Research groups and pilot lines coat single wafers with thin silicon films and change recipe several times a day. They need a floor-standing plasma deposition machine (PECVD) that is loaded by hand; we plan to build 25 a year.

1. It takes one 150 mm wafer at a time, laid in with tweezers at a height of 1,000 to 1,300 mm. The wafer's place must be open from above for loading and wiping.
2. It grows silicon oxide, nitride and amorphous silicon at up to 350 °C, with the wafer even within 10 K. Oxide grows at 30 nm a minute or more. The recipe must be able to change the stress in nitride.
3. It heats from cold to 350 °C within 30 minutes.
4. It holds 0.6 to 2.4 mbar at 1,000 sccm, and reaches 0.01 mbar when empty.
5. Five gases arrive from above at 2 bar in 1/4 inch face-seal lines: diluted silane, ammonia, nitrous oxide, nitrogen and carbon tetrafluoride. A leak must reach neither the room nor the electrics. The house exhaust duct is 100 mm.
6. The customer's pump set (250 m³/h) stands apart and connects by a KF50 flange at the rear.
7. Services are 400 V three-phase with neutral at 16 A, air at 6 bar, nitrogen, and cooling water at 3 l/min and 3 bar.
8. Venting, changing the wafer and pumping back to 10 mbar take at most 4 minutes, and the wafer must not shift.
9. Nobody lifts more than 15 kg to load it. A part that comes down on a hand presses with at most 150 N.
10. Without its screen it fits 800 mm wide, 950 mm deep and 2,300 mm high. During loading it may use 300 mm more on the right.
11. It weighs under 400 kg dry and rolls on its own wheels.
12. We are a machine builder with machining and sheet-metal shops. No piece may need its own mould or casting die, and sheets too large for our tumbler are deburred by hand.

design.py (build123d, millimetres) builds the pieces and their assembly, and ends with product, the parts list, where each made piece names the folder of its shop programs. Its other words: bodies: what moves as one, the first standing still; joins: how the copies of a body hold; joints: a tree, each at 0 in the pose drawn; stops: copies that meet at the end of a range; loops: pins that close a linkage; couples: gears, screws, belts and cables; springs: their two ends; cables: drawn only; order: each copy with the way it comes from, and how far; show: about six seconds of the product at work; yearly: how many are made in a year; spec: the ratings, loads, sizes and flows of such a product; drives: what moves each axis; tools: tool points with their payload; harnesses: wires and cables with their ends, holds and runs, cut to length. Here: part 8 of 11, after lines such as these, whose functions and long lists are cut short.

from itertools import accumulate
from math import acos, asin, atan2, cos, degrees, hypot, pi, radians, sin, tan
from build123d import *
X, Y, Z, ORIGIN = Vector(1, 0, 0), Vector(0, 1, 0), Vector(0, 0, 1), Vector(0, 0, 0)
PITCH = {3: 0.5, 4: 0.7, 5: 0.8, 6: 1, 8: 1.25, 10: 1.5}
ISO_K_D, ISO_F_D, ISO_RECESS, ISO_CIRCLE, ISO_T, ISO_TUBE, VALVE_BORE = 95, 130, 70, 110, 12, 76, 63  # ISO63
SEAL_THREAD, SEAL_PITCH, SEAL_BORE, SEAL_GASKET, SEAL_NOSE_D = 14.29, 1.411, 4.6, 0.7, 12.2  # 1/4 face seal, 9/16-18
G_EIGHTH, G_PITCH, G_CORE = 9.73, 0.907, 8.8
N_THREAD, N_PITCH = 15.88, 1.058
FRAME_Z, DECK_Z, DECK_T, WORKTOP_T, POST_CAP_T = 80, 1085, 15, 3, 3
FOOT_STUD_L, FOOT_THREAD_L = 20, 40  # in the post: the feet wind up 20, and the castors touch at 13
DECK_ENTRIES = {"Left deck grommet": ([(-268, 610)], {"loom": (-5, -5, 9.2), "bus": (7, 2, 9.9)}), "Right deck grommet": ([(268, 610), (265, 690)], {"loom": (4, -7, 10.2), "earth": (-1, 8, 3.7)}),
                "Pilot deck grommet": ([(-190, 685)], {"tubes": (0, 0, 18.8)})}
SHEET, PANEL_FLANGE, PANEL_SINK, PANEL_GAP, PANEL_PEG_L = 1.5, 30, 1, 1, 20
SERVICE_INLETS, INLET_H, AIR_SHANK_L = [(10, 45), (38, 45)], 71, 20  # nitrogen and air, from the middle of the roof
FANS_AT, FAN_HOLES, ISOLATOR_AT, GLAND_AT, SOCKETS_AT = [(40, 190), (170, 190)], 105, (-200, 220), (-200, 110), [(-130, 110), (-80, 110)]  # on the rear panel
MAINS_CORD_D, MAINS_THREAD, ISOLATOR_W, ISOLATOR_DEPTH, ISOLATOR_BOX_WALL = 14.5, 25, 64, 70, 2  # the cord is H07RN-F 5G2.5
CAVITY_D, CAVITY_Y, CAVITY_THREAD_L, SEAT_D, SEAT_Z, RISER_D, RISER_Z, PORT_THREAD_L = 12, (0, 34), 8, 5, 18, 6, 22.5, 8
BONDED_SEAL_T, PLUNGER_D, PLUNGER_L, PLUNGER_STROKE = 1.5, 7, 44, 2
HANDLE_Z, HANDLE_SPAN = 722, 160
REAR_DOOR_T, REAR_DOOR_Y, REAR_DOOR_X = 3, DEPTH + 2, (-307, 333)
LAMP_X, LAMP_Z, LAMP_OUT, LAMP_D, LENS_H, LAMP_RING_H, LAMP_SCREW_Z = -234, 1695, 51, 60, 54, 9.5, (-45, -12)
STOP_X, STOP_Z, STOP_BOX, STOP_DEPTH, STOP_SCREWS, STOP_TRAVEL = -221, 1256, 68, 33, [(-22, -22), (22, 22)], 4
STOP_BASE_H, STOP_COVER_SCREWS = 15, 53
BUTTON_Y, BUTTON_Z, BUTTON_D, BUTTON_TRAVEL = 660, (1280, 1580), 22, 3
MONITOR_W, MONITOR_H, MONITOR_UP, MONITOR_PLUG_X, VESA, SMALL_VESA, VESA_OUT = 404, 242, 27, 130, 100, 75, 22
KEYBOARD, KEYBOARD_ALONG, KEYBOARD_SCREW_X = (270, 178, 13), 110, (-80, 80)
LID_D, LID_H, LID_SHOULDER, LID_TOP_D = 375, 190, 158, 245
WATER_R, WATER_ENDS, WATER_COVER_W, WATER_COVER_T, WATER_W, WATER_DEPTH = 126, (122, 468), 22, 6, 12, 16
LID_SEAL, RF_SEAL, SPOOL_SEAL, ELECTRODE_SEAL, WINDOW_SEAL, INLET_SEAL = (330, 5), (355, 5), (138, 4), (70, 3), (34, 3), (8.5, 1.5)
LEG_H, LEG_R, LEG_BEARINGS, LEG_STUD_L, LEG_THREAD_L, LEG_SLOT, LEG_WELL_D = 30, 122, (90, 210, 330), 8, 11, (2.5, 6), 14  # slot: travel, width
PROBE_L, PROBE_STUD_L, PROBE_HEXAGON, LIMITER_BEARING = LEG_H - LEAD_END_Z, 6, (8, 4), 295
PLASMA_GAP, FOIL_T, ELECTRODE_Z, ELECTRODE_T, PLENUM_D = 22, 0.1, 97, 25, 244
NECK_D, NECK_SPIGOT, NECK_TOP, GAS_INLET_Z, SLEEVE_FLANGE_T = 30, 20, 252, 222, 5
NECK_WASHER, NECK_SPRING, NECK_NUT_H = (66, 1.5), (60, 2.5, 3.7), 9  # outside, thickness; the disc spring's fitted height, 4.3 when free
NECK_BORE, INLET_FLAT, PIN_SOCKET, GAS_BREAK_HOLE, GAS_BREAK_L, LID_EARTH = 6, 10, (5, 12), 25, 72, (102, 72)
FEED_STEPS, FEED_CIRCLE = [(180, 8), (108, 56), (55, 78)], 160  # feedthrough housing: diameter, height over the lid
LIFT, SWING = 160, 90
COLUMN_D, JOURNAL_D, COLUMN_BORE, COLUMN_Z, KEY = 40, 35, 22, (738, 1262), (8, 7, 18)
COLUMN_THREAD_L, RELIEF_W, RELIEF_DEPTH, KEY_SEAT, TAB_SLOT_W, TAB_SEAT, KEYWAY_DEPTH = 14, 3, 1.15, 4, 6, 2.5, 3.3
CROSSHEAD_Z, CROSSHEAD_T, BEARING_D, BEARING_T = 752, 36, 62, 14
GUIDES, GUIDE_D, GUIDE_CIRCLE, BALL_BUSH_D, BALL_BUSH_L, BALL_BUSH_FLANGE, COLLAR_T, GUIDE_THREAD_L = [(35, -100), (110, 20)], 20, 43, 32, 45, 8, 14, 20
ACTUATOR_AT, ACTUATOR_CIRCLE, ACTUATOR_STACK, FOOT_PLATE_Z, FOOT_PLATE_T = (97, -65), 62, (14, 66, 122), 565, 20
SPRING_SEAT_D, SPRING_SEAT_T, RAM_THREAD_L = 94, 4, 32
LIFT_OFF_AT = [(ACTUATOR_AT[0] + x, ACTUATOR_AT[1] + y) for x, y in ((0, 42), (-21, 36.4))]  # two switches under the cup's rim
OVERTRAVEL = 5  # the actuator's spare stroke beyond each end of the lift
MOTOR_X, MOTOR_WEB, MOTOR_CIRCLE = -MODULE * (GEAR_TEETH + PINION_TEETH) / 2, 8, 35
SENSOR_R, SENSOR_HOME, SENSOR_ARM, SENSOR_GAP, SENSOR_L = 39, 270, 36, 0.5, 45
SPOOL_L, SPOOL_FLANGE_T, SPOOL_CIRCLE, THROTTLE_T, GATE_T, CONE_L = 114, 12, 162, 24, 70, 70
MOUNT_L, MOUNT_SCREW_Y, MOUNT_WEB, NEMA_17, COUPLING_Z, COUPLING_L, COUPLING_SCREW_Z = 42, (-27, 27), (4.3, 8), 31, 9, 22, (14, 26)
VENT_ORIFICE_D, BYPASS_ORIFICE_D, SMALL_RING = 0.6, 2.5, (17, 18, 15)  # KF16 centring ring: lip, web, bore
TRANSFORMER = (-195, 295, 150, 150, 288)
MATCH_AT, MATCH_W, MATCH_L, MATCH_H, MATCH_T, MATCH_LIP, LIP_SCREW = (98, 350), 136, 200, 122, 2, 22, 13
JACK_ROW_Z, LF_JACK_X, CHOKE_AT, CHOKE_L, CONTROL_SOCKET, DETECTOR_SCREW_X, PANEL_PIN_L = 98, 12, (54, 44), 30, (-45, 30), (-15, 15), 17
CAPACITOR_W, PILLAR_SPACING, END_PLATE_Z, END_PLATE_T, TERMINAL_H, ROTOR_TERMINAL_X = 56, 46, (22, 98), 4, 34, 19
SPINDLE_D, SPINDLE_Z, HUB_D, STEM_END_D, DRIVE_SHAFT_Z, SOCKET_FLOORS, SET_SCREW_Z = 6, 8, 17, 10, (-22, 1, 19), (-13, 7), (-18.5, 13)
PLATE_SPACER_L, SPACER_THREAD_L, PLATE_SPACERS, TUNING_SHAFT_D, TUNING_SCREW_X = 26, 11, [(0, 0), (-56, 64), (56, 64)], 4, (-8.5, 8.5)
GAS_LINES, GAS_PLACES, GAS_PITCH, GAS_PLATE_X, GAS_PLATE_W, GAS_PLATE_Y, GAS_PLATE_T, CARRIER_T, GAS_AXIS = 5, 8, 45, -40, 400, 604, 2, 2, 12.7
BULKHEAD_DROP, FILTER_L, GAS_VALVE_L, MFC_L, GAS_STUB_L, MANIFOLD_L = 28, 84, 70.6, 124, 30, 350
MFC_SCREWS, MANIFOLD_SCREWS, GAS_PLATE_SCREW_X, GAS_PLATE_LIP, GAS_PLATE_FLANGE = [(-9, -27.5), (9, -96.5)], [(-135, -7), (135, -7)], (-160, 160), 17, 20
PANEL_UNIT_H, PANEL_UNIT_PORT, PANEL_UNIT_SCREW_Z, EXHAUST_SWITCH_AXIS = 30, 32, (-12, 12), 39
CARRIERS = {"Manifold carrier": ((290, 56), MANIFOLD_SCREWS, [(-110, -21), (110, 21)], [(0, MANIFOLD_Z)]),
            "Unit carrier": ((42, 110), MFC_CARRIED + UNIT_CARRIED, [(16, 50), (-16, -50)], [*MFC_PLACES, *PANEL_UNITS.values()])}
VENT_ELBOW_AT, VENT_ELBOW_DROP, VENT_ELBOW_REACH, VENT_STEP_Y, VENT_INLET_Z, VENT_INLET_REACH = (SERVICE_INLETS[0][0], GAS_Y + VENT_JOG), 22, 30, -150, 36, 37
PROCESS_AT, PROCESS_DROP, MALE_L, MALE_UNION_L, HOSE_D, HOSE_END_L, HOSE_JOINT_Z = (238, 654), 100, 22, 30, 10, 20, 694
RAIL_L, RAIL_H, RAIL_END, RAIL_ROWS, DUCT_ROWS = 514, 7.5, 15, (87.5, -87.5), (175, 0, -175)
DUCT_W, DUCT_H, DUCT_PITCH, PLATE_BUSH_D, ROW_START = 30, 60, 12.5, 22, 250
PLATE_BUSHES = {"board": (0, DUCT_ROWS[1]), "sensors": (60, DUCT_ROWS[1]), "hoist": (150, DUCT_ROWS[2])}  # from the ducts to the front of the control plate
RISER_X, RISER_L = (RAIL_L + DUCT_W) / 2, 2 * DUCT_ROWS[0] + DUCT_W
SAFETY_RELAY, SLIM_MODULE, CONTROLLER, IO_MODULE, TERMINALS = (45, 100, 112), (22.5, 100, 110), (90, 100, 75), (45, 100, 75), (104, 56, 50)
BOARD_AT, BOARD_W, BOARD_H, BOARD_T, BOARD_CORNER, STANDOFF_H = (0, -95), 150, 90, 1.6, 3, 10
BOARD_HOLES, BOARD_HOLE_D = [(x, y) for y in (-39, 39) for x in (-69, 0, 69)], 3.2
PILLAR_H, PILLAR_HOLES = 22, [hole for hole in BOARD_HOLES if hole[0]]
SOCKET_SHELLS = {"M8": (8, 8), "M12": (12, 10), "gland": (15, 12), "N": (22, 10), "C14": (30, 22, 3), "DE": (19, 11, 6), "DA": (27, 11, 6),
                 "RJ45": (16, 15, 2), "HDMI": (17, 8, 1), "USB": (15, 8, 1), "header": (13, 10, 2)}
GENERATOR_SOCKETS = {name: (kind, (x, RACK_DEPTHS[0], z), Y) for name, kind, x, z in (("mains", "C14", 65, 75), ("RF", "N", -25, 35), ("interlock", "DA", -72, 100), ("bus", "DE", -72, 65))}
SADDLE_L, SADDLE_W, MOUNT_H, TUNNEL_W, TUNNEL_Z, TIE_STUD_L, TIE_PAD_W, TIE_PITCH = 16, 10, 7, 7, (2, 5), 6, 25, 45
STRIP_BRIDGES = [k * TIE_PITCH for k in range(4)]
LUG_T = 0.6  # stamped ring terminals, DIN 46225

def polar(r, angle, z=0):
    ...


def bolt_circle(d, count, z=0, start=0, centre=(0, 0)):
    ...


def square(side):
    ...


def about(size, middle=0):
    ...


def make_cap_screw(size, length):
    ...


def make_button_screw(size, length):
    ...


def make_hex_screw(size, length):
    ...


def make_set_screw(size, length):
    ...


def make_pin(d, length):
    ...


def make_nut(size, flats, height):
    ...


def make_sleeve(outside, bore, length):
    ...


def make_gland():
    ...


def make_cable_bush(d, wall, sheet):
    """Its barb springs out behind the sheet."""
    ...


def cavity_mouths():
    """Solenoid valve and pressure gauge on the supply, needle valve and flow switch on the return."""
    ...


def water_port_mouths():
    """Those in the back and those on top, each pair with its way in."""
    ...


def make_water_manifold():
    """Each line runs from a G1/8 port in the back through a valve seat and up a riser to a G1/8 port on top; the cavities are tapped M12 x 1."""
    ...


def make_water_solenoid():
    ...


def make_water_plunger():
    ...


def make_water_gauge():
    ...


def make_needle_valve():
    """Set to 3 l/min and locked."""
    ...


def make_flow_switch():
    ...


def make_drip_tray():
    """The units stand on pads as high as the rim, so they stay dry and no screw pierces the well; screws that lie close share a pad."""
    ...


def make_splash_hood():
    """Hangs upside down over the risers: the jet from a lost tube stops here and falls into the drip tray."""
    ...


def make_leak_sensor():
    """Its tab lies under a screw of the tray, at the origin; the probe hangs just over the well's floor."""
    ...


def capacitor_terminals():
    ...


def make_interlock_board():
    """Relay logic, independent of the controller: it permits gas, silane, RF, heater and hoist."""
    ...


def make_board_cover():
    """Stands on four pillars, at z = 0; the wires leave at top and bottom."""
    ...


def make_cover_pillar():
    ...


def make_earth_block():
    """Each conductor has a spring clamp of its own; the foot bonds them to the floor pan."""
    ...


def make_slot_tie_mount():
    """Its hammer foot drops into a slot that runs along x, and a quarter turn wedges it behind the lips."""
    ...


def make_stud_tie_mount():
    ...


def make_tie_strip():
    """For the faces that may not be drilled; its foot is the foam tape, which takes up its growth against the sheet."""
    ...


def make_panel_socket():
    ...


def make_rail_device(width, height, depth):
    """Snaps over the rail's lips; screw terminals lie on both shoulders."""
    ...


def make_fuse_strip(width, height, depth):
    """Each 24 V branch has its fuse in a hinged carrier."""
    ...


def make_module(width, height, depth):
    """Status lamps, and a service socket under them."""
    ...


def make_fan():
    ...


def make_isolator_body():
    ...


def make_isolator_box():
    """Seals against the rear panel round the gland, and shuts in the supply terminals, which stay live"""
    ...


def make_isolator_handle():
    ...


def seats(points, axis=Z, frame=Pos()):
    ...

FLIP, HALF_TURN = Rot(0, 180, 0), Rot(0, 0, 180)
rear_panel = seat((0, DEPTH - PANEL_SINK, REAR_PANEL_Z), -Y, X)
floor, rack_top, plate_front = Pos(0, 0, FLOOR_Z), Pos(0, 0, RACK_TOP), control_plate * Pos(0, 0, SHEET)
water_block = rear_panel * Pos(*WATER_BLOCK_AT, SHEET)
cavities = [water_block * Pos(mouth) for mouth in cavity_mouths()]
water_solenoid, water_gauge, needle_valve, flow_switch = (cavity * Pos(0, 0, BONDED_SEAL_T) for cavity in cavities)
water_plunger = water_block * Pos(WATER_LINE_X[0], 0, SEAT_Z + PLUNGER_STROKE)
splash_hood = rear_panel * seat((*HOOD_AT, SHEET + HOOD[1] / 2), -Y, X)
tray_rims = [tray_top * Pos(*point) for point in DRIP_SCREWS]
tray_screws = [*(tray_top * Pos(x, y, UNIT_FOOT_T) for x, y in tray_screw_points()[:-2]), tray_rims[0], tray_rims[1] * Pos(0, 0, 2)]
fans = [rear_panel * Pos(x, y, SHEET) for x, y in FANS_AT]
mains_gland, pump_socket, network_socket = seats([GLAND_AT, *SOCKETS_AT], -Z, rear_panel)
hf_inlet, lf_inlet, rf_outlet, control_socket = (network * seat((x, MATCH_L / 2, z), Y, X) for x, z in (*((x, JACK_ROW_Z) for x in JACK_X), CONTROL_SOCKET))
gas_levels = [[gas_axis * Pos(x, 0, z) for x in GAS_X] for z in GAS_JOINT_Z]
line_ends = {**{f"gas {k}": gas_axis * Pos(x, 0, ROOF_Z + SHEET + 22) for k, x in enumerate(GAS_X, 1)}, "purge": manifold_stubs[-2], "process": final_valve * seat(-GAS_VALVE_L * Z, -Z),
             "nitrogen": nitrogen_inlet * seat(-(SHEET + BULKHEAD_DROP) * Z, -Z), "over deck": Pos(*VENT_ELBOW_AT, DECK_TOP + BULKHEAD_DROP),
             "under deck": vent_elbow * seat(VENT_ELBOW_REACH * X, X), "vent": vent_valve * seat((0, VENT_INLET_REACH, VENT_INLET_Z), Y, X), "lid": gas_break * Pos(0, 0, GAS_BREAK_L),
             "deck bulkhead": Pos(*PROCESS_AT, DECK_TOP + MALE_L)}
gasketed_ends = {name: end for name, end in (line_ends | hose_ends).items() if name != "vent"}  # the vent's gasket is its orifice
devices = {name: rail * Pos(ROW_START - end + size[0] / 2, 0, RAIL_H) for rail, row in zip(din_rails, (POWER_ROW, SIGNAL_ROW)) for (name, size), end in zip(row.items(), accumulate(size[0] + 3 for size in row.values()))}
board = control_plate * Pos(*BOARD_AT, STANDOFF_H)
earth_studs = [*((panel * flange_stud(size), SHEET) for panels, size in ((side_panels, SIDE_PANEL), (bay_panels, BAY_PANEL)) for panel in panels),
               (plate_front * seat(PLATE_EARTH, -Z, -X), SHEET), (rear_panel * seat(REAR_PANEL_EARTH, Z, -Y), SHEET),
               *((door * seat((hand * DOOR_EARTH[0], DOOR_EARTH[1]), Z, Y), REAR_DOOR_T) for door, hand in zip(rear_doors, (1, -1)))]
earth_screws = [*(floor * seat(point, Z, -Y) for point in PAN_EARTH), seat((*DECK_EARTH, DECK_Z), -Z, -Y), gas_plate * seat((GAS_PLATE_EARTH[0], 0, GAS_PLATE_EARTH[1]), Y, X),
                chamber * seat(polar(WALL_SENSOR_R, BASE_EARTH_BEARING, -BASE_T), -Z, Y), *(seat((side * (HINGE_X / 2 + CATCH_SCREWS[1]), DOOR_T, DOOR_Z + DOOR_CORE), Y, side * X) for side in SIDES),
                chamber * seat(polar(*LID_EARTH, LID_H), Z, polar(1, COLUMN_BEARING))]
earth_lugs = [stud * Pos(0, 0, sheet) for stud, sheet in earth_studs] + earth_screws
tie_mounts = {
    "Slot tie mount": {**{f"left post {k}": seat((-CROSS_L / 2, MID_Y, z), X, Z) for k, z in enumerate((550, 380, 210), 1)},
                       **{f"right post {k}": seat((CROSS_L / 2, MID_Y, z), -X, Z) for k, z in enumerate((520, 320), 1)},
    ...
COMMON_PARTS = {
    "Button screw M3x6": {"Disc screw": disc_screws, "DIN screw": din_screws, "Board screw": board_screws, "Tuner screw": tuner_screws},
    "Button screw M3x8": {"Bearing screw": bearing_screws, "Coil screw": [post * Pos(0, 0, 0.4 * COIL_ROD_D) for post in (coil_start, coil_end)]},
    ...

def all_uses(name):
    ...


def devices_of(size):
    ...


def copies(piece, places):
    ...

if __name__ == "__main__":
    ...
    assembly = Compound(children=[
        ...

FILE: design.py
        devices["safety relay"] * make_module(*SAFETY_RELAY),  # Safety relay-1
        devices["limiter"] * make_module(*SLIM_MODULE),  # Temperature limiter-1
        *copies(make_module(*SLIM_MODULE), devices_of(SLIM_MODULE)[1:]),  # Motor driver
        devices["controller"] * make_module(*CONTROLLER),  # Logic controller-1
        *copies(make_module(*IO_MODULE), devices_of(IO_MODULE)),  # IO module
        devices["mains strip"] * make_rail_device(*TERMINALS),  # Terminal strip-1
        devices["24 V strip"] * make_fuse_strip(*TERMINALS),  # Fuse strip-1
        *copies(make_cable_bush(PLATE_BUSH_D, 1.5, SHEET), seats(PLATE_BUSHES.values(), Z, plate_front)),  # Plate grommet
        board * make_interlock_board(),  # Interlock board-1
        *copies(make_sleeve(4.2, 3, STANDOFF_H), [board * Pos(x, y, -STANDOFF_H) for x, y in BOARD_HOLES]),  # Standoff
        *copies(make_cover_pillar(), [board * Pos(x, y, BOARD_T) for x, y in PILLAR_HOLES]),  # Cover pillar
        board * Pos(0, 0, BOARD_T + PILLAR_H) * make_board_cover(),  # Board cover-1
        *copies(make_slot_tie_mount(), tie_mounts["Slot tie mount"].values()),  # Slot tie mount
        *copies(make_stud_tie_mount(), tie_mounts["Stud tie mount"].values()),  # Stud tie mount
        *copies(make_tie_strip(), tie_mounts["Tie strip"].values()),  # Tie strip
        *copies(make_pin(5, 12), [stud for stud, _ in earth_studs]),  # Earth stud
        *copies(make_earth_block(), earth_screws[:2]),  # Earth block
        *copies(make_nut(5, 8, 4.7), [lug * Pos(0, 0, LUG_T) for lug in earth_lugs[:len(earth_studs)]]),  # Earth nut
        *copies(make_fan(), fans),  # Fan
        rear_panel * Pos(*ISOLATOR_AT, SHEET) * FLIP * make_isolator_body(),  # Isolator body-1
        rear_panel * Pos(*ISOLATOR_AT, SHEET) * FLIP * make_isolator_box(),  # Isolator box-1
        rear_panel * Pos(*ISOLATOR_AT, SHEET) * FLIP * make_isolator_handle(),  # Isolator handle-1
        mains_gland * make_gland(),  # Cable gland-1
        rear_panel * Pos(*GLAND_AT, SHEET) * make_nut(MAINS_THREAD, 32, 6),  # Mains gland nut-1
        *copies(make_panel_socket(), [pump_socket, network_socket, control_socket]),  # Panel socket

        water_block * make_water_manifold(),  # Water manifold-1
        splash_hood * make_splash_hood(),  # Splash hood-1
        *copies(make_sleeve(18, CAVITY_D + 0.5, BONDED_SEAL_T), cavities),  # Bonded seal
        water_solenoid * make_water_solenoid(),  # Water solenoid-1
        water_plunger * make_water_plunger(),  # Water plunger-1
        water_gauge * make_water_gauge(),  # Water gauge-1
        needle_valve * make_needle_valve(),  # Needle valve-1
        flow_switch * make_flow_switch(),  # Flow switch-1
        floor * make_drip_tray(),  # Drip tray-1
        tray_rims[1] * make_leak_sensor(),  # Leak sensor-1
        *copies(make_button_screw(5, 20), tray_screws),  # Tray screw
        *copies(make_button_screw(3, 6), all_uses("Button screw M3x6")),  # Button screw M3x6
        *copies(make_button_screw(3, 8), all_uses("Button screw M3x8")),  # Button screw M3x8
        *copies(make_button_screw(4, 10), all_uses("Button screw M4x10")),  # Button screw M4x10
        *copies(make_button_screw(4, 12), all_uses("Button screw M4x12")),  # Button screw M4x12
        *copies(make_button_screw(5, 10), all_uses("Button screw M5x10")),  # Button screw M5x10
        *copies(make_button_screw(5, 12), all_uses("Button screw M5x12")),  # Button screw M5x12
        *copies(make_cap_screw(8, 35), all_uses("Cap screw M8x35")),  # Cap screw M8x35
        *copies(make_hex_screw(10, 35), all_uses("Hexagon screw M10x35")),  # Hexagon screw M10x35
        *copies(make_set_screw(3, 6), all_uses("Set screw M3x6")),  # Set screw M3x6
        *copies(make_nut(4, 7, 3.2), all_uses("Nut M4")),  # Nut M4
        *copies(make_nut(16, 24, 8), all_uses("Thin nut M16")),  # Thin nut M16
    ])


# ---------------------------------------------------------------- Pieces

def tapped(size, mouths, way, depth, pitch=None, male=False):
    return [{"male": male, "d": size, "pitch": pitch or PITCH[size], "from": Vector(mouth), "to": Vector(mouth) + depth * way} for mouth in mouths]


def threaded(size, start, way, length, pitch=None):
    return tapped(size, [start], way, length, pitch, male=True)


def seal_nose(tip, inward, length=15.7):
    return threaded(SEAL_THREAD, tip + 4.8 * inward, inward, length - 4.8, SEAL_PITCH)


def seal_nut(bead, inward):
    return tapped(SEAL_THREAD, [bead], -inward, 12.7, SEAL_PITCH)


TIE_STUD = threaded(5, ORIGIN, -Z, TIE_STUD_L)


def unit(name, finish, material, grams, threads=None):
    return {"bought": name, "finish": finish, "material": material, "grams": grams, **({"threads": threads} if threads else {})}


PROFILE, PLATE, ALU_SHEET, STEEL_SHEET, STAINLESS, PURE = "aluminium 6063-T6", "aluminium 6061-T6", "aluminium 5052-H32", "steel DC01", "stainless steel 304", "stainless steel 316L"
SATIN, GREY, RED, BRIGHT, BLACK, DARK, SILVER = "#dcdedd anodised aluminium", "#cbc9c1 paint", "#a8141c anodised aluminium", "stainless steel", "black plastic", "#22242c paint", "#b4b5b3 paint"

# Made: material, finish, pieces
MADE = [
    (PROFILE, SATIN, ["Front post", "Rear post", "Rear hinge post", "Middle post", "Console post", "Sill", "Top rail", "Cross rail",
                      "Tower post", "Tower hinge post", "Tower sill", "Tower rail", "Hinge stile", "Handle stile", "Door rail"]),
    (STEEL_SHEET, GREY, ["Side panel", "Bay panel", "Console panel", "Tower side panel", "Tower front panel", "Rear panel", "Roof"]),
    (STEEL_SHEET, DARK, ["Floor pan", "Rack plinth"]),
    ("mild steel S235", DARK, ["Rack top"]),
    ("galvanised steel DX51D", "zinc steel", ["Gas plate", "Control plate", "Splash hood", *CARRIERS]),
    (ALU_SHEET, GREY, ["Control door", "Gas door", "Control door frame", "Gas door frame", "Keyboard tray"]),
    (PLATE, SATIN, ["Deck", "Window ring", "Water manifold"]),
    (PLATE, RED, ["Lid", "Lid arm"]),
    (PLATE, "#1c1c1f anodised aluminium", ["Column housing", "Crosshead", "Foot plate", "Sensor holder", "Throttle mount"]),
    (PLATE, "aluminium", ["Float sleeve", "Chamber base", "Water cover", "Heater plate", "Platen top", "Backing electrode", "Electrode neck", "Blocker plate", "Showerhead",
                          "Feedthrough housing", "Exhaust collar", "Rack upright", "Drip tray"]),
    (STAINLESS, BRIGHT, ["Shield spacer", "Heat shield", "Port spool", "Port stub", "Switch tube", "Small flange", "Throttle body", "Throttle shaft", "Throttle disc",
                         "Reducer cone", "Foreline", "Foreline flange", "Bypass tube", "Bearing spacer", "Bearing cover", "Spool funnel", "Valve flange", "Plate spacer",
                         "Nut spacer", "Neck washer"]),
    (STAINLESS, "blackened steel", ["Window screen"]),
    (PURE, BRIGHT, ["Foil gasket", "Gas manifold", "Manifold stub", "Nitrogen feed", "Purge line", "Silane bend", "Vent drop", "Vent line", "Process line", "Lid line", "Return strap"]),
    ("steel C45", "chrome", ["Column"]),
    ("alloy steel 42CrMo4", "blackened steel", ["Guide pin"]),
    ("hardened shaft steel", "chrome", ["Guide rod"]),
    ("steel C45", "blackened steel", ["Swing gear", "Swing pinion"]),
    ("phenolic laminate", "#1d1c1f plastic", ["Worktop"]),
    ("PC", "#4a4f55 clear", ["Door pane"]),
    ("PC", "clear", ["UV filter"]),
    ("quartz glass", "clear", ["Window"]),
    ("ceramic Al2O3", "white ceramic", ["Insulator"]),
    ("spring steel", "steel", ["Float spring"]),
    ("PEEK", "#b9a98c plastic", ["Neck sleeve", "Shaft gland", "End bush", "Drive shaft"]),
    (ALU_SHEET, "aluminium", ["Match chassis", "Match cover", "Match partition", "Motor plate", "Board cover"]),
    ("copper", "silver", ["Match coil", "RF strap", "Earth strap"]),
    ("FR4", "green plastic", ["Interlock board"]),
]

# Fine and pipe threads of made pieces
FINE_THREADS = {
    "Column": threaded(JOURNAL_D, ORIGIN, Z, COLUMN_THREAD_L, 1.5) + threaded(JOURNAL_D, (COLUMN_Z[1] - COLUMN_Z[0]) * Z, -Z, COLUMN_THREAD_L, 1.5),
    "Electrode neck": threaded(NECK_D, (LID_H - ELECTRODE_Z) * Z, Z, GAS_INLET_Z - 13 - LID_H, 1.5) + tapped(8, [(INLET_FLAT, 0, GAS_INLET_Z - ELECTRODE_Z)], -X, 7, 1),
    "Feedthrough housing": tapped(16, [FEED_STEPS[-1][1] * Z], -Z, 8, 1),
    "Sensor holder": tapped(8, [SENSOR_ARM * X], Z, COLLAR_T, 1),
    "Foot plate": tapped(8, LIFT_OFF_AT, Z, FOOT_PLATE_T, 1),
    "Crosshead": tapped(8, [polar(SENSOR_R, SENSOR_HOME + angle, CROSSHEAD_T) for angle in (0, SWING)], -Z, 16, 1),
    "Water cover": tapped(G_EIGHTH, [polar(WATER_R, angle) for angle in WATER_ENDS], Z, WATER_COVER_T, G_PITCH),
    "Water manifold": tapped(CAVITY_D, cavity_mouths(), -Z, CAVITY_THREAD_L, 1) + [thread for ports in water_port_mouths() for thread in tapped(G_EIGHTH, *ports, PORT_THREAD_L, G_PITCH)],
    "Manifold stub": seal_nose(ORIGIN, -Z),
}

# Stainless fasteners; those in blind holes inside the chamber are vented, and set screws go in with thread locker
FASTENERS = {
    "ISO7380 M3x6": ["Button screw M3x6"], "ISO7380 M4x8": ["Gas screw"], "ISO7380 M4x10": ["Button screw M4x10"],
    "ISO7380 M3x8": ["Button screw M3x8"], "ISO7380 M3x20": ["Stop cover screw"], "ISO7380 M5x20": ["Tray screw"], "CLINCH M4": ["Cover nut"], "STUD M4x10": ["Partition stud"], "ISO4032 M4": ["Nut M4"],
    "ISO7380 M4x12": ["Button screw M4x12"], "ISO7380 M4x25": ["Shield screw"], "ISO7380 M5x8": ["Unit screw"], "ISO7089 M5": ["Unit washer"], "CLINCH M3": ["DIN nut"], "CLINCH M6": ["Saddle nut"],
    "ISO4017 M4x8": ["Target screw"], "DIN137 M3": ["Disc washer"], "ISO10642 M5x20": ["Post screw"],
    "ISO7380 M5x10": ["Button screw M5x10"], "ISO7380 M5x12": ["Button screw M5x12"], "ISO7380 M5x25": ["Plinth screw"], "ISO7380 M6x12": ["Rack screw"],
    "ISO10642 M6x20": ["Feedthrough screw"], "ISO7380 M6x30": ["Handle screw"], "ISO10642 M6x55": ["Door screw"], "ISO7380 M8x30": ["Rail screw"],
    "ISO4762 M3x40": ["Stepper screw"], "ISO4762 M4x16": ["Window screw", "Blocker screw"], "ISO4762 M5x12": ["Bush screw"], "ISO4762 M5x20": ["Showerhead screw"], "DIN137 M5": ["Platen washer"],
    "ISO4762 M5x45": ["Actuator screw"], "ISO4762 M5x50": ["Mount screw"], "ISO4762 M6x20": ["Spool screw"], "ISO4762 M6x75": ["Saddle screw"],
    "ISO4762 M8x25": ["Housing screw"], "ISO4762 M8x30": ["Gate screw"], "ISO4762 M8x35": ["Cap screw M8x35"], "ISO4762 M6x40": ["Tower bolt"],
    "ISO10642 M3x10": ["Worktop screw"], "ISO10642 M4x16": ["Swing motor screw"], "ISO10642 M5x8": ["Strap screw"], "ISO10642 M5x12": ["Hinge screw", "Catch screw"],
    "ISO10642 M8x35": ["Console screw"], "ISO10642 M10x30": ["Deck screw"], "ISO4026 M3x6": ["Set screw M3x6"], "ISO4026 M4x6": ["Pinion set screw"],
    "ISO4026 M5x20": ["Panel peg"], "ISO4026 M6x6": ["Collar set screw"], "ISO4035 M10": ["Foot nut"], "ISO4035 M14x1.5": ["Inlet nut"], "ISO4035 M16x1.5": ["Thin nut M16"], "CLINCH M5": ["Clinch nut"],
    "ISO4017 M10x35": ["Hexagon screw M10x35"], "ISO4032 M5": ["Earth nut"], "STUD M5x12": ["Earth stud"], "STANDOFF M3x10": ["Standoff"], "ISO2338 6x24": ["Arm dowel"], "DIN6799 6": ["Shaft clip"],
}
O_RINGS = {"Lid": LID_SEAL, "Window": WINDOW_SEAL, "Insulator": ELECTRODE_SEAL, "Spool": SPOOL_SEAL, "Inlet": INLET_SEAL, "KF16": (18, 5), "KF50": (55, 5), "ISO63": (73, 5.3), "Shaft": (9.5, 2)}

CASTOR, HINGE, STRAP_HINGE, LATCH = "braked swivel castor 50, stem M8, 100 kg", "profile hinge 60 x 40", "strap hinge 40 with 120 degree stop", "quarter-turn latch M16"
SIGNAL_LAMP, STOP_SWITCH, SEAL_STRIP = "LED signal tower 60, four tiers, 24 V 6 W", "emergency stop switch in box, 2 NC, 24 V", "self-adhesive EPDM foam strip 8 x 3"
MONITOR_ARM, MONITOR = "gas-spring monitor arm with friction pivots, VESA 100, 8 kg", "monitor 17.3 inch, 12 V 20 W"
HOIST_BUTTON = "shrouded push button 22, 1 NO and 1 NC, spring return, 24 V"
ACTUATOR, SWING_MOTOR = f"linear actuator 24 V 60 W, 1500 N, stroke {LIFT + 2 * OVERTRAVEL}, self-locking screw", "planetary gear motor 42, 24 V 15 W, 9 rpm, with slipping clutch set to 3 N m, brake and keyed shaft"
STEPPER, GATE_VALVE = "stepper motor NEMA 17 with encoder, 24 V 10 W, 0.45 N m", "gate valve ISO-F63 with air cylinder 40, spring return"
TAP_UNIT, CIRCULATOR_UNIT = "LF matching transformer 500 W with tap switch", "water circulator 230 V 800 W with cooling coil, thermostat, flow contact and thermal fuse"
TRANSFORMER_UNIT, ISOLATOR = "isolating transformer 230 V 2000 VA with terminal box", "rotary isolator switch 400 V 25 A, three poles, with neutral and earth terminals and an IP65 supply terminal box"
PANEL_UNIT_THREADS = tapped(4, [z * Z for z in PANEL_UNIT_SCREW_Z], Y, 8)
GAS_VALVE_THREADS = seal_nut(ORIGIN, -Z) + seal_nut(-GAS_VALVE_L * Z, Z)
LOAD_CAPACITOR, TUNE_CAPACITOR = "variable air capacitor 30 to 970 pF, 1 kV, rotor earthed", "variable air capacitor 15 to 320 pF, 2.5 kV, on ceramic pillars"
TUNING_MOTOR, POTENTIOMETER = "gear motor 25, 24 V 3 W, 60 rpm, 0.2 N m", "single-turn potentiometer 22, 10 kilohm, 5 V"
CAPACITOR_THREADS = tapped(4, square(PILLAR_SPACING), Z, 10) + tapped(3, capacitor_terminals(), -Y, 7)
JACK_THREAD, PLUG_THREAD = threaded(N_THREAD, 10 * Z, Z, 12, N_PITCH), tapped(N_THREAD, [ORIGIN], Z, 12, N_PITCH)
WATER_VALVE, CARTRIDGE_THREAD = "solenoid cartridge valve M12, normally shut, 24 V 8 W", threaded(CAVITY_D, ORIGIN, -Z, CAVITY_THREAD_L - 0.5, 1)
OUTPUT_THREAD = threaded(N_THREAD, Vector(GENERATOR_SOCKETS["RF"][1]) + SOCKET_SHELLS["N"][1] * Y, Y, 12, N_PITCH)
RACK_EQUIPMENT = {"LF": ("generator", "RF generator 380 kHz 500 W, half rack, 230 V", 10000), "HF": ("generator", "RF generator 13.56 MHz 300 W, half rack, 230 V", 9000),
                  "Match": ("controller", "matching network controller, half rack, 230 V 50 W", 2700)}

BOUGHT = {
    "Hammer nut": unit("hammer nut M5, slot 8", "zinc steel", "steel", 4, tapped(5, [-1.5 * Z], -Z, 7.5)),
    "Shim": unit("slotted shim for M5 and M6, 14 x 23 x 1", BRIGHT, STAINLESS, 2),
    "Rail anchor": unit("anchor connector for slot 8, M8", "zinc steel", "zinc", 20),
    "Rail nut": unit("T-slot nut M8, slot 8", "zinc steel", "steel", 14, tapped(8, [-Z], -Z, 9.5)),
    "Post cap": unit("profile end cap 40 x 40", "#cbc9c1 plastic", "PA6-GF30", 6),
    "Levelling foot": unit("levelling foot M10, base 38", BRIGHT, STAINLESS, 140, threaded(10, 24 * Z, Z, FRAME_Z + FOOT_STUD_L - 24)),
    "Castor stem": unit(CASTOR, "zinc steel", "steel", 45, threaded(8, ORIGIN, Z, 25)),
    "Castor fork": unit(CASTOR, "zinc steel", "steel", 105),
    "Castor wheel": unit(CASTOR, "#5a7396 plastic", "PA6", 45),
    **{name: unit("split snap-in cable entry 40 with gel seal, for bundles of " + " and ".join(str(d) for _, _, d in bores.values()), "black rubber", "rubber NBR", 16) for name, (_, bores) in DECK_ENTRIES.items()},
    "Plate grommet": unit("snap-in cable bush 22", BLACK, "PA6", 1.5),
    "Console grommet": unit("split snap-in strain relief bush 22", "#cbc9c1 plastic", "PA6", 2.5),
    "Partition grommet": unit("snap-in cable bush 8", BLACK, "PA6", 0.5),
    "Slot tie mount": unit("quarter-turn cable tie clip for slot 8", BLACK, "PA6 V0", 2),
    "Stud tie mount": unit("cable tie mount with M5 stud", BLACK, "PA6 V0", 3, TIE_STUD),
    "Tie strip": unit(f"self-adhesive cable tie strip on acrylic foam tape 1 mm, {len(STRIP_BRIDGES)} bridges at {TIE_PITCH}", BLACK, "PA6 V0", 18),
    "Cover pillar": unit("hexagon pillar M3 x 22, male and female", BRIGHT, "brass", 4, threaded(3, ORIGIN, -Z, 6) + tapped(3, [PILLAR_H * Z], -Z, 7)),
    "Earth block": unit("earth terminal block, 5 spring clamps 4 mm2, M5 foot", "tin", "brass", 25),
    "Flush nut": unit("self-clinching flush nut M5", BRIGHT, STAINLESS, 0.7, tapped(5, [ORIGIN], Z, REAR_DOOR_T)),
    "Hose elbow": unit("swivel elbow M5 for hose 4", BRIGHT, "brass", 14, threaded(5, ORIGIN, -Z, 4)),
    "Nitrogen inlet": unit("bulkhead elbow union, 1/4 tube to 1/4 face seal", BRIGHT, PURE, 92, seal_nose(-(SHEET + BULKHEAD_DROP) * Z, Z, BULKHEAD_DROP)),
    "Air inlet": unit("bulkhead elbow union, 1/4 tube", BRIGHT, PURE, 85, threaded(14, ORIGIN, -Z, AIR_SHANK_L, 1.5)),
    "Water solenoid": unit(WATER_VALVE, BLACK, STAINLESS, 170, CARTRIDGE_THREAD),
    "Water plunger": unit(WATER_VALVE, BRIGHT, STAINLESS, 13),
    "Water gauge": unit("pressure gauge 36, 0 to 6 bar, M12", BRIGHT, STAINLESS, 70, CARTRIDGE_THREAD),
    "Needle valve": unit("needle valve cartridge M12 with lock nut", BRIGHT, STAINLESS, 42, CARTRIDGE_THREAD),
    "Flow switch": unit("calorimetric flow switch M12, 24 V 1 W", BRIGHT, STAINLESS, 80, CARTRIDGE_THREAD),
    "Bonded seal": unit("bonded sealing washer 12 x 18 x 1.5", BRIGHT, STAINLESS, 1.3),
    "Leak sensor": unit("optical leak sensor, 24 V", "white plastic", "PP", 12),
    "Cable gland": unit("cable gland M25 x 1.5, IP68, for cords of 11 to 17", BLACK, "PA6 V0", 20, threaded(MAINS_THREAD, ORIGIN, -Z, 10, 1.5)),
    "Mains gland nut": unit("gland lock nut M25 x 1.5", BLACK, "PA6 V0", 4, tapped(MAINS_THREAD, [ORIGIN], Z, 6, 1.5)),
    "Door handle": unit("bow handle 160, M6", "#1e222a plastic", "PA6-GF30", 95, tapped(6, [x * X for x in about(HANDLE_SPAN)], Z, 14)),
    "Glazing gasket": unit("glazing channel for 4 mm panes, groove 6", "black rubber", "rubber EPDM", 80),
    "Control door seal": unit(SEAL_STRIP, "black rubber", "foam", 5),
    "Gas door seal": unit(SEAL_STRIP, "black rubber", "foam", 10),
    "Frame leaf": unit(HINGE, "#d6d2ca paint", "zinc", 55),
    "Door leaf": unit(HINGE, "#d6d2ca paint", "zinc", 48),
    "Door catch": unit("magnetic door catch 30 N with safety contact, 24 V", BLACK, "PA6-GF30", 35),
    "Catch plate": unit("steel counterplate 36 x 16 with coded magnet", "zinc steel", "steel", 15),
    "Door switch": unit("door interlock switch, 24 V", BLACK, "PA6-GF30", 25),
    "Strap hinge base": unit(STRAP_HINGE, BRIGHT, STAINLESS, 62),
    "Hinge strap": unit(STRAP_HINGE, BRIGHT, STAINLESS, 115),
    "Latch housing": unit(LATCH, "chrome", "zinc", 48, threaded(16, ORIGIN, Z, 12, 1.5)),
    "Latch cam": unit(LATCH, "zinc steel", "steel", 40),
    "Lamp base": unit(SIGNAL_LAMP, BLACK, "PC", 140, tapped(5, [(0, LAMP_OUT, z) for z in LAMP_SCREW_Z], -Y, 12)),
    "Blue lamp": unit(SIGNAL_LAMP, "#232f8f plastic", "PC", 65),
    "Green lamp": unit(SIGNAL_LAMP, "#12934a plastic", "PC", 65),
    "Amber lamp": unit(SIGNAL_LAMP, "#f7701e plastic", "PC", 65),
    "Red lamp": unit(SIGNAL_LAMP, "#b0141a plastic", "PC", 65),
    "Lamp coupling": unit(SIGNAL_LAMP, BLACK, "PC", 10),
    "Lamp cap": unit(SIGNAL_LAMP, BLACK, "PC", 42),
    "Stop box": unit(STOP_SWITCH, "#7c8084 plastic", "PC", 80, tapped(5, STOP_SCREWS, Z, 12) + tapped(3, [(x, y, STOP_BASE_H) for x, y in square(STOP_COVER_SCREWS)], -Z, 7)),
    "Stop cover": unit(STOP_SWITCH, "#ecc21c plastic", "PC", 60),
    "Stop button": unit(STOP_SWITCH, "#d01f26 plastic", "PC", 22),
    "Console bracket": unit(MONITOR_ARM, SILVER, "aluminium A380", 420),
    "Console shoulder": unit(MONITOR_ARM, SILVER, "aluminium A380", 310),
    "Console upper link": unit(MONITOR_ARM, SILVER, "aluminium A380", 480),
    "Console lower link": unit(MONITOR_ARM, SILVER, "aluminium A380", 260),
    "Console elbow": unit(MONITOR_ARM, SILVER, "aluminium A380", 210),
    "Console forearm": unit(MONITOR_ARM, SILVER, "aluminium A380", 380),
    "Console head": unit(MONITOR_ARM, SILVER, "aluminium A380", 130),
    "Console plate": unit(MONITOR_ARM, SILVER, "aluminium A380", 200),
    "Monitor": unit(MONITOR, BLACK, "ABS", 1900, tapped(4, square(VESA), Z, 10)),
    "Monitor screen": unit(MONITOR, "#d5d7da plastic", "glass", 400),
    "Keyboard": unit("compact keyboard with touch pad, 5 V", BLACK, "ABS", 520, tapped(4, [x * X for x in KEYBOARD_SCREW_X], Z, 10)),
    "Water fitting": unit("push-in fitting G1/8, tube 8", BRIGHT, STAINLESS, 18, threaded(G_EIGHTH, ORIGIN, -Z, 5.5, G_PITCH)),
    "RF contact seal": unit("conductive silicone O-ring 355 x 5", "grey rubber", "silicone", 42),
    "Inner heater": unit("tubular heater 8 with braze-clad aluminium sheath, ring 110, 230 V 700 W", "aluminium", "aluminium 3003 brazing sheet", 50),
    "Outer heater": unit("tubular heater 8 with braze-clad aluminium sheath, ring 208, 230 V 1300 W", "aluminium", "aluminium 3003 brazing sheet", 90),
    "Thermocouple": unit(f"sheathed thermocouple, type K, 3 x {PROBE_L}, insulated junction in a vented M5 screw-in tip", BRIGHT, STAINLESS, 8, threaded(5, ORIGIN, Z, PROBE_STUD_L)),
    "Pillar": unit("vented hexagon pillar M5 x 30, male and female", BRIGHT, STAINLESS, 20, threaded(5, ORIGIN, -Z, LEG_STUD_L) + tapped(5, [LEG_H * Z], -Z, LEG_THREAD_L)),
    "Lead fitting": unit("vacuum compression fitting M8 x 1 with FKM ring, bored through for 3", BRIGHT, PURE, 14, threaded(8, ORIGIN, -Z, 6, 1)),
    "Terminal block": unit("covered ceramic terminal block, 4 poles at 16, 400 V 16 A, with cord grips", "white ceramic", "ceramic Al2O3", 110),
    "Wall sensor": unit("screw-in temperature sensor Pt100, M6", BRIGHT, STAINLESS, 11, threaded(6, ORIGIN, -Z, 10)),
    "Wafer": {**unit("silicon wafer 150", "#566078 plastic", "crystal silicon", 27), "prop": True},
    "Window gasket": unit("flat gasket 32 x 46 x 1", "black rubber", "rubber FKM", 1.6),
    "Neck nut": unit("ring nut with locking insert KMK6, M30 x 1.5", "steel", "steel", 50, tapped(NECK_D, [ORIGIN], Z, NECK_NUT_H, 1.5)),
    "Neck disc spring": unit("disc spring DIN 2093, 60 x 30.5 x 2.5", BRIGHT, "stainless spring steel 301", 41),
    "Gas break": unit("gas break 5 kV, alumina with brazed 316L ends, M8 x 1 and 1/4 face seal", BRIGHT, PURE, 70, threaded(8, ORIGIN, -Z, 6, 1) + seal_nose(GAS_BREAK_L * Z, -Z)),
    "Inlet grommet": unit("conductive grommet for a hole of 25, bore 15", "grey rubber", "silicone", 5),
    "Insulator pin": unit("slotted spring pin ISO 8752 6 x 12", BRIGHT, "stainless spring steel 301", 1.6),
    "RF jack": unit("N bulkhead jack, 50 ohm", BRIGHT, "brass", 45, threaded(16, ORIGIN, -Z, 8, 1) + JACK_THREAD),
    "Contact band": {**unit("louvred contact band for a pin of 3 in a bore of 5", "silver", "beryllium copper", 0.3), "flexible": True},
    "RF plug": unit("N elbow plug, 50 ohm", BRIGHT, "brass", 70, PLUG_THREAD),
    "Column key": unit("parallel key DIN 6885 A 8 x 7 x 18", "steel", "steel C45", 7),
    "Pinion key": unit("parallel key DIN 6885 A 3 x 3 x 20", "steel", "steel C45", 1.4),
    "Lock washer": unit("lock washer MB7", "steel", "steel", 6),
    "Column nut": unit("ring nut KM7, M35 x 1.5", "blackened steel", "steel", 55, tapped(JOURNAL_D, [ORIGIN], Z, 8, 1.5)),
    "Column bush": unit("linear and rotary ball bush 40 x 60 x 80, six rows, static rating 3 kN", "steel", "bearing steel 100Cr6", 650),
    "Column wiper": unit("metal-cased rod wiper 40 x 60 x 5", "black rubber", "rubber NBR", 12),
    "Column grommet": unit("split clamping grommet 22 with three holes", "black rubber", "rubber NBR", 4),
    "Hoist button body": unit(HOIST_BUTTON, BLACK, "PA6 V0", 35, threaded(BUTTON_D, ORIGIN, -Z, 12, 1)),
    "Hoist button": unit(HOIST_BUTTON, "#12934a plastic", "PC", 4),
    "Button nut": unit("panel nut M22 x 1", BLACK, "PA6-GF30", 2, tapped(BUTTON_D, [ORIGIN], Z, 5, 1)),
    "Float circlip": {**unit("external circlip DIN 471 48 x 1.75", "blackened steel", "spring steel", 8), "flexible": True},
    "Bearing circlip": {**unit("internal circlip DIN 472 62 x 2", "blackened steel", "spring steel", 12), "flexible": True},
    "Bearing outer ring": {"bought": "BEARING 6007"},
    "Bearing inner ring": {"bought": "BEARING 6007"},
    "Ball bush": unit("flanged linear ball bush 20 x 32 with wipers", "steel", "bearing steel 100Cr6", 180),
    "Stop collar": unit("shaft collar DIN 705 20 x 32 x 14", "blackened steel", "steel", 52, tapped(6, [(-16, 0, COLLAR_T / 2)], X, 6)),
    "Hoist switch": unit("inductive proximity switch M8, flush, 2 mm on all metals, 24 V", BRIGHT, STAINLESS, 15, threaded(8, ORIGIN, -Z, SENSOR_L, 1)),
    "Switch nut": unit("jam nut M8 x 1", BRIGHT, STAINLESS, 3, tapped(8, [ORIGIN], Z, 4, 1)),
    "Actuator case": unit(ACTUATOR, "#a9a69e paint", "aluminium", 1050, tapped(5, bolt_circle(ACTUATOR_CIRCLE, 4, 0, 45), Z, 12)),
    "Actuator gear head": unit(ACTUATOR, DARK, "steel", 650),
    "Actuator motor": unit(ACTUATOR, "#8f8b86 paint", "steel", 600),

    "Actuator rod": unit(ACTUATOR, "chrome", STAINLESS, 500, tapped(10, [ORIGIN], Z, RAM_THREAD_L)),
    "Swing motor case": unit(SWING_MOTOR, DARK, "steel", 800, tapped(4, bolt_circle(MOTOR_CIRCLE, 4, 0, 45), -Z, 10)),
    "Swing motor shaft": unit(SWING_MOTOR, "steel", "steel", 35),
    "KF16 ring": unit("centring ring KF16", BRIGHT, STAINLESS, 4),
    "Vent diffuser": unit("centring ring KF16 with diffuser screen", BRIGHT, STAINLESS, 5),
    "Bypass orifice": unit(f"centring ring KF16 with an orifice of {BYPASS_ORIFICE_D}", BRIGHT, STAINLESS, 5),
    "KF50 ring": unit("centring ring KF50", BRIGHT, STAINLESS, 22),
    "ISO63 ring": unit("centring ring ISO63", BRIGHT, STAINLESS, 36),
    "KF16 clamp": unit("hinged clamp KF16", "aluminium", "aluminium A380", 18),
    "KF16 clamp jaw": unit("hinged clamp KF16", "aluminium", "aluminium A380", 27),
    "KF50 clamp": unit("hinged clamp KF50", "aluminium", "aluminium A380", 55),
    "KF50 clamp jaw": unit("hinged clamp KF50", "aluminium", "aluminium A380", 65),
    "Claw": unit("single claw clamp ISO63, M8", BRIGHT, STAINLESS, 50),
    "Manometer": unit("heated capacitance manometer 2.7 mbar, KF16, 24 V 12 W", "#a5262a paint", STAINLESS, 900),
    "Bypass valve": unit("pneumatic angle valve KF16, spring return", "aluminium", STAINLESS, 450),
    "Gauge valve": unit("pneumatic in-line valve KF16, spring return", "aluminium", STAINLESS, 300),
    "Vent valve": unit("pneumatic vent valve KF16 with 1/4 face seal inlet, spring return", "aluminium", STAINLESS, 290, seal_nose(Vector(0, VENT_INLET_REACH, VENT_INLET_Z), -Y)),
    "Wide range gauge": unit("wide-range vacuum gauge KF16, 24 V 2 W", DARK, STAINLESS, 250),
    "Pressure switch": unit("atmosphere pressure switch KF16, 24 V", BRIGHT, STAINLESS, 420),
    "Throttle motor case": unit(STEPPER, DARK, "steel", 400, tapped(3, square(NEMA_17), Z, 5)),
    "Throttle motor shaft": unit(STEPPER, "steel", "steel", 7),
    "Coupling": unit("set-screw shaft coupling 18 x 22, bores 8 and 5", BRIGHT, STAINLESS, 36, tapped(3, [(9, 0, z - COUPLING_Z) for z in COUPLING_SCREW_Z], -X, 5)),
    "Thrust washer": {"bought": "NYLON M10"},
    "Gate valve body": unit(GATE_VALVE, BRIGHT, STAINLESS, 4600, tapped(8, bolt_circle(ISO_CIRCLE, 4, GATE_T / 2 - 16, 45) + bolt_circle(ISO_CIRCLE, 4, -GATE_T / 2, 45), Z, 16)),
    "Gate": unit(GATE_VALVE, BRIGHT, STAINLESS, 400),
    "Bypass hose": unit("corrugated stainless hose KF16 x 250 with elbow", BRIGHT, PURE, 150),
    "Pipe saddle": unit("pipe clamp half DIN 3015, 50.8", BLACK, "PP", 45),
    **{f"{name} {part}": unit(rating, *sort) for name, (case, rating, grams) in RACK_EQUIPMENT.items()
       for part, sort in ((case, (DARK, "steel", grams, OUTPUT_THREAD if case == "generator" else None)), ("display", ("#1f4f8f plastic", "glass", 20)), ("keys", ("#85878a plastic", "PC", 25)))},
    "Tap box": unit(TAP_UNIT, "#a9a69e paint", "aluminium", 1400),
    "Tap knob": unit(TAP_UNIT, BLACK, "bakelite", 20),
    "Load capacitor": unit(LOAD_CAPACITOR, "silver", "brass", 300, CAPACITOR_THREADS),
    "Load rotor": unit(LOAD_CAPACITOR, "silver", "brass", 170),
    "Tune capacitor": unit(TUNE_CAPACITOR, "silver", "brass", 240, CAPACITOR_THREADS),
    "Tune rotor": unit(TUNE_CAPACITOR, "silver", "brass", 130),
    "Tuning motor case": unit(TUNING_MOTOR, "zinc steel", "steel", 75, tapped(3, [x * X for x in TUNING_SCREW_X], -Z, 6)),
    "Tuning motor shaft": unit(TUNING_MOTOR, "steel", "steel", 3),
    "Potentiometer case": unit(POTENTIOMETER, "#2c4f86 plastic", "brass", 20, threaded(10, ORIGIN, Z, 6, 0.75)),
    "Potentiometer spindle": unit(POTENTIOMETER, BRIGHT, STAINLESS, 5),
    "Potentiometer nut": unit("panel nut M10 x 0.75", BRIGHT, "brass", 2, tapped(10, [ORIGIN], Z, 2.5, 0.75)),
    "Motor pulley": unit("toothed pulley 2GT, 20 teeth, bore 4", "aluminium", "aluminium", 6, tapped(3, [(HUB_D / 2 - 1, 0, SET_SCREW_Z[0])], -X, 5.5)),
    "Shaft pulley": unit("toothed pulley 2GT, 40 teeth, bore 10", "aluminium", "aluminium", 11, tapped(3, [(HUB_D / 2, 0, SET_SCREW_Z[0])], -X, 3.5)),
    "Tuning belt": unit("toothed belt 2GT, 160 x 6", "black rubber", "rubber CR", 1.2),
    "RF detector": unit("phase and magnitude detector 13.56 MHz with N jack", BRIGHT, "brass", 70, JACK_THREAD + tapped(3, [(x, 0, -MATCH_T) for x in DETECTOR_SCREW_X], -Z, 6)),
    "Panel jack": unit("N bulkhead jack with solder pin, 50 ohm", BRIGHT, "brass", 44, threaded(16, ORIGIN, -Z, 8, 1) + JACK_THREAD),
    "Jack nut": unit("panel nut M16 x 1", BRIGHT, "brass", 5, tapped(16, [ORIGIN], Z, 4, 1)),
    "Cable plug": unit("N straight plug, 50 ohm, clamp type", BRIGHT, "brass", 40, PLUG_THREAD),
    "LF choke": unit("RF choke 10 uH, 5 A, with bypass capacitor", "copper", "ceramic Al2O3", 35, tapped(4, [ORIGIN], Z, 10)),
    "Panel socket": unit("screened circular panel socket M16, 12 poles", BRIGHT, "brass", 20, threaded(16, ORIGIN, -Z, 13, 1.5)),
    "Circulator": unit(CIRCULATOR_UNIT, "#a9a69e paint", STAINLESS, 2200),
    "Circulator pump": unit(CIRCULATOR_UNIT, "#1d2c48 paint", STAINLESS, 450),
    "Thermostat": unit(CIRCULATOR_UNIT, BLACK, "PC", 140),
    "Thermostat display": unit(CIRCULATOR_UNIT, "#8e1a22 plastic", "PC", 1),
    "Circulator tank": unit(CIRCULATOR_UNIT, "#d9dcd8 paint", STAINLESS, 1200),
    "Heater transformer": unit(TRANSFORMER_UNIT, DARK, "steel", 17000, tapped(10, [(x, y, TRANSFORMER[4]) for x, y in square(TRANSFORMER[2] - 30)], Z, 20, male=True)),
    "Terminal box": unit(TRANSFORMER_UNIT, "#d9dcd8 paint", "steel", 1500, tapped(10, square(TRANSFORMER[2] - 30), Z, 20)),
    "Water filter": unit("water filter 10 inch", "white plastic", "PP", 1200),
    "Computer": unit("fanless industrial computer, 24 V 45 W", DARK, "aluminium", 2200),
    "Valve terminal": unit("solenoid valve terminal, 18 valves, 24 V 18 W", SILVER, "aluminium", 1100),
    "Gas bulkhead": unit("bulkhead union, 1/4 face seal", BRIGHT, PURE, 60, seal_nose(ORIGIN, Z, BULKHEAD_DROP) + seal_nose((BULKHEAD_DROP + SHEET + 22) * Z, -Z)),
    "Vent elbow": unit("bulkhead elbow, 1/4 face seal", BRIGHT, PURE, 145, seal_nose((VENT_ELBOW_DROP + DECK_T + BULKHEAD_DROP) * Z, -Z, BULKHEAD_DROP) + seal_nose(VENT_ELBOW_REACH * X, -X)),
    "Bulkhead nut": unit("jam nut 9/16-18", BRIGHT, PURE, 6, tapped(SEAL_THREAD, [ORIGIN], Z, 5, SEAL_PITCH)),
    "Line union": unit("weld gland with nut, 1/4 face seal", BRIGHT, PURE, 28, seal_nut(ORIGIN, Z)),
    "Male union": unit("male weld connector, 1/4 face seal", BRIGHT, PURE, 26, seal_nose(ORIGIN, Z)),
    "Hose end": unit("braided metal hose 1/4, 10 outside, 1200 long, with two female face seal ends, helium-tested", BRIGHT, PURE, 36, seal_nut(ORIGIN, Z)),
    "Deck bulkhead": unit("long bulkhead union, 1/4 face seal", BRIGHT, PURE, 78, seal_nose(-(DECK_T + BULKHEAD_DROP) * Z, Z, BULKHEAD_DROP) + seal_nose(MALE_L * Z, -Z)),
    "Vent orifice": unit(f"nickel gasket with an orifice of {VENT_ORIFICE_D}, 1/4 face seal", BRIGHT, "nickel alloy 200", 0.7),
    "Gas filter": unit("gas filter 2 micron, 1/4 face seal", BRIGHT, PURE, 120, seal_nut(ORIGIN, -Z) + seal_nose(-FILTER_L * Z, Z)),
    "Gas valve": unit("pneumatic diaphragm valve, normally shut, 1/4 face seal", BRIGHT, PURE, 270, GAS_VALVE_THREADS),
    "Branch valve": unit("pneumatic diaphragm valve with third port, normally shut, 1/4 face seal", BRIGHT, PURE, 272, GAS_VALVE_THREADS),
    "Final valve": unit("pneumatic diaphragm valve, normally shut, 1/4 face seal female to male", BRIGHT, PURE, 265, seal_nut(ORIGIN, -Z) + seal_nose(-GAS_VALVE_L * Z, Z)),
    "Flow controller": unit("mass flow controller, 1/4 face seal, 24 V 5 W", SILVER, PURE, 900,
                            seal_nose(ORIGIN, -Z) + seal_nose(-MFC_L * Z, Z) + tapped(4, [(x, -GAS_AXIS, z) for x, z in MFC_SCREWS], Y, 8)),
    "Face seal gasket": unit("nickel gasket, 1/4 face seal", BRIGHT, "nickel alloy 200", 0.5),
    "Nitrogen regulator": unit("pressure regulator 0 to 4 bar with gauge, 1/4 weld stubs", BRIGHT, PURE, 520, PANEL_UNIT_THREADS),
    "Purge valve": unit("pneumatic diaphragm valve with check valve, normally shut, 1/4 weld stubs", BRIGHT, PURE, 380, PANEL_UNIT_THREADS),
    "Silane bypass valve": unit("pneumatic diaphragm valve, normally shut, 1/4 weld stubs", BRIGHT, PURE, 360, PANEL_UNIT_THREADS),
    "Air regulator": unit("air regulator 0 to 8 bar with filter and gauge, tube 6", SILVER, "aluminium", 210, PANEL_UNIT_THREADS),
    "Exhaust switch": unit("differential pressure switch 20 to 200 Pa, 24 V", "grey plastic", "PA6-GF30", 110, PANEL_UNIT_THREADS),
    "Silane detector": unit("electrochemical gas detector, 0 to 20 ppm of silane, with alarm contact, 24 V 2 W", "#d9dcd8 paint", "aluminium", 150, PANEL_UNIT_THREADS),
    "DIN rail": unit(f"top-hat rail 35 x 7.5 x {RAIL_L}", "zinc steel", "steel", 180),
    "Wiring duct": unit(f"slotted wiring duct 30 x 60 x {RAIL_L}", "grey plastic", "PVC", 95),
    "Riser duct": unit(f"slotted wiring duct 30 x 60 x {RISER_L}", "grey plastic", "PVC", 70),
    "Duct cover": unit(f"snap-on duct cover 30 x {RAIL_L}", "grey plastic", "PVC", 30),
    "Riser cover": unit(f"snap-on duct cover 30 x {RISER_L}", "grey plastic", "PVC", 22),
    "Main breaker": unit("circuit breaker 400 V 16 A, curve D, three poles", "white plastic", "PA6 V0", 360),
    "Branch breaker": unit("circuit breaker 230 V 10 A", "white plastic", "PA6 V0", 120),
    "Transformer breaker": unit("circuit breaker 230 V 13 A, curve D", "white plastic", "PA6 V0", 120),
    "Residual current breaker": unit("circuit breaker 230 V 10 A with 30 mA residual current trip", "white plastic", "PA6 V0", 130),
    "Contactor": unit("contactor 400 V 18 A with twin clamps and mirror contact, coil 24 V with suppressor", "grey plastic", "PA6 V0", 480),
    "Heater relay": unit("solid-state relay 230 V 20 A on heat sink", BLACK, "PA6 V0", 400),
    "Power supply": unit("power supply 230 V to 24 V 480 W", "aluminium", "aluminium", 1100),
    "Safety relay": unit("programmable safety relay 24 V, two channels, with two-hand function IIIC and rail bus", "yellow plastic", "PA6 V0", 190),
    "Temperature limiter": unit("over-temperature cut-out for type K, 24 V", "grey plastic", "PA6 V0", 170),
    "Motor driver": unit("motor driver 24 V 5 A, for rail bus", "grey plastic", "PA6 V0", 140),
    "Logic controller": unit("logic controller with two CAN ports and rail bus, 24 V 8 W", "dark grey plastic", "PA6 V0", 420),
    "IO module": unit("input and output module for rail bus, 24 V", "dark grey plastic", "PA6 V0", 190),
    "Terminal strip": unit("terminal blocks 4 mm2, 20 ways with earth", "grey plastic", "PA6 V0", 200),
    "Fuse strip": unit("fuse terminal blocks 5 x 20, 24 V, 16 ways with a 0 V tier, 1 to 6.3 A", "grey plastic", "PA6 V0", 260),
    "Fan": unit("fan 120 x 25, 24 V 4 W", BLACK, "PBT-GF30", 160, tapped(4, square(FAN_HOLES), Z, 25)),
    "Isolator body": unit(ISOLATOR, "grey plastic", "PA6 V0", 190, tapped(4, square(48), -Z, 10)),
    "Isolator box": unit(ISOLATOR, "grey plastic", "PA6 V0", 55),
    "Isolator handle": unit(ISOLATOR, "#d01f26 plastic", "PA6 V0", 22),
}

PIECES = {
    **{name: {"folder": name.lower().replace(" ", "_"), "material": material, "finish": finish, **({"threads": FINE_THREADS[name]} if name in FINE_THREADS else {})}
       for material, finish, names in MADE for name in names},
    **{name: {"bought": size, "finish": BRIGHT} for size, names in FASTENERS.items() for name in names},
    **{f"{name} O-ring": {"bought": f"ORING {bore}x{cord}", "material": "rubber FKM"} for name, (bore, cord) in O_RINGS.items()},
    **BOUGHT,
}
PIECES["Lid"]["inside"] = "aluminium"


# ---------------------------------------------------------------- Bodies, joins and joints

def named(name, first, last=None):
    """Copies 1 to first, or first to last."""
    return [f"{name}-{k}" for k in (range(first, last + 1) if last else range(1, first + 1))]


def single(*names):
    return [f"{name}-1" for name in names]


COMMON_COPIES = {copy: f"{name}-{k}" for name, uses in COMMON_PARTS.items() for k, copy in enumerate((copy for use, places in uses.items() for copy in named(use, len(places))), 1)}


def listed(names):
    """Copies as the parts list numbers them."""
    return [COMMON_COPIES.get(name, name) for name in names]


def share(name, count, k):
    """The k-th set of count copies."""
    return named(name, count * (k - 1) + 1, count * k)


def union(end):
    return f"Line union-{list(line_ends).index(end) + 1}"


def union_gasket(end):
    return "Vent orifice-1" if end == "vent" else f"Face seal gasket-{len(gas_levels) * GAS_LINES + list(gasketed_ends).index(end) + 1}"


def axis_of(place):
    return tuple(round(value, 6) + 0.0 for value in place.z_axis.direction)


def front_door(k):
    return [f"Hinge stile-{k}", f"Handle stile-{k}", f"Door pane-{k}", f"Glazing gasket-{k}", f"Door handle-{k}", *share("Door rail", 2, k), *share("Door screw", 4, k),
            *share("Handle screw", 2, k), *share("Door leaf", 2, k), *share("Hinge screw", 4, k), f"Catch plate-{k}", *share("Catch screw", 2, k), f"Earth screw-{k + 5}", f"Tie strip-{k}"]


def rear_door_parts(k, door):
    return [*single(door, f"{door} frame", f"{door} seal"), *share("Hinge strap", 2, k), *share("Strap screw", 4, k), *share("Flush nut", 4, k),
            f"Latch housing-{k}", f"Latch nut-{k}", *(f"Earth {part}-{k + 6}" for part in ("stud", "nut"))]


TUNERS = ((1, "load"), (2, "tune"))

WINDOW_PARTS = ("Window O-ring", "Window", "Window gasket", "Window screen", "UV filter", "Window ring")
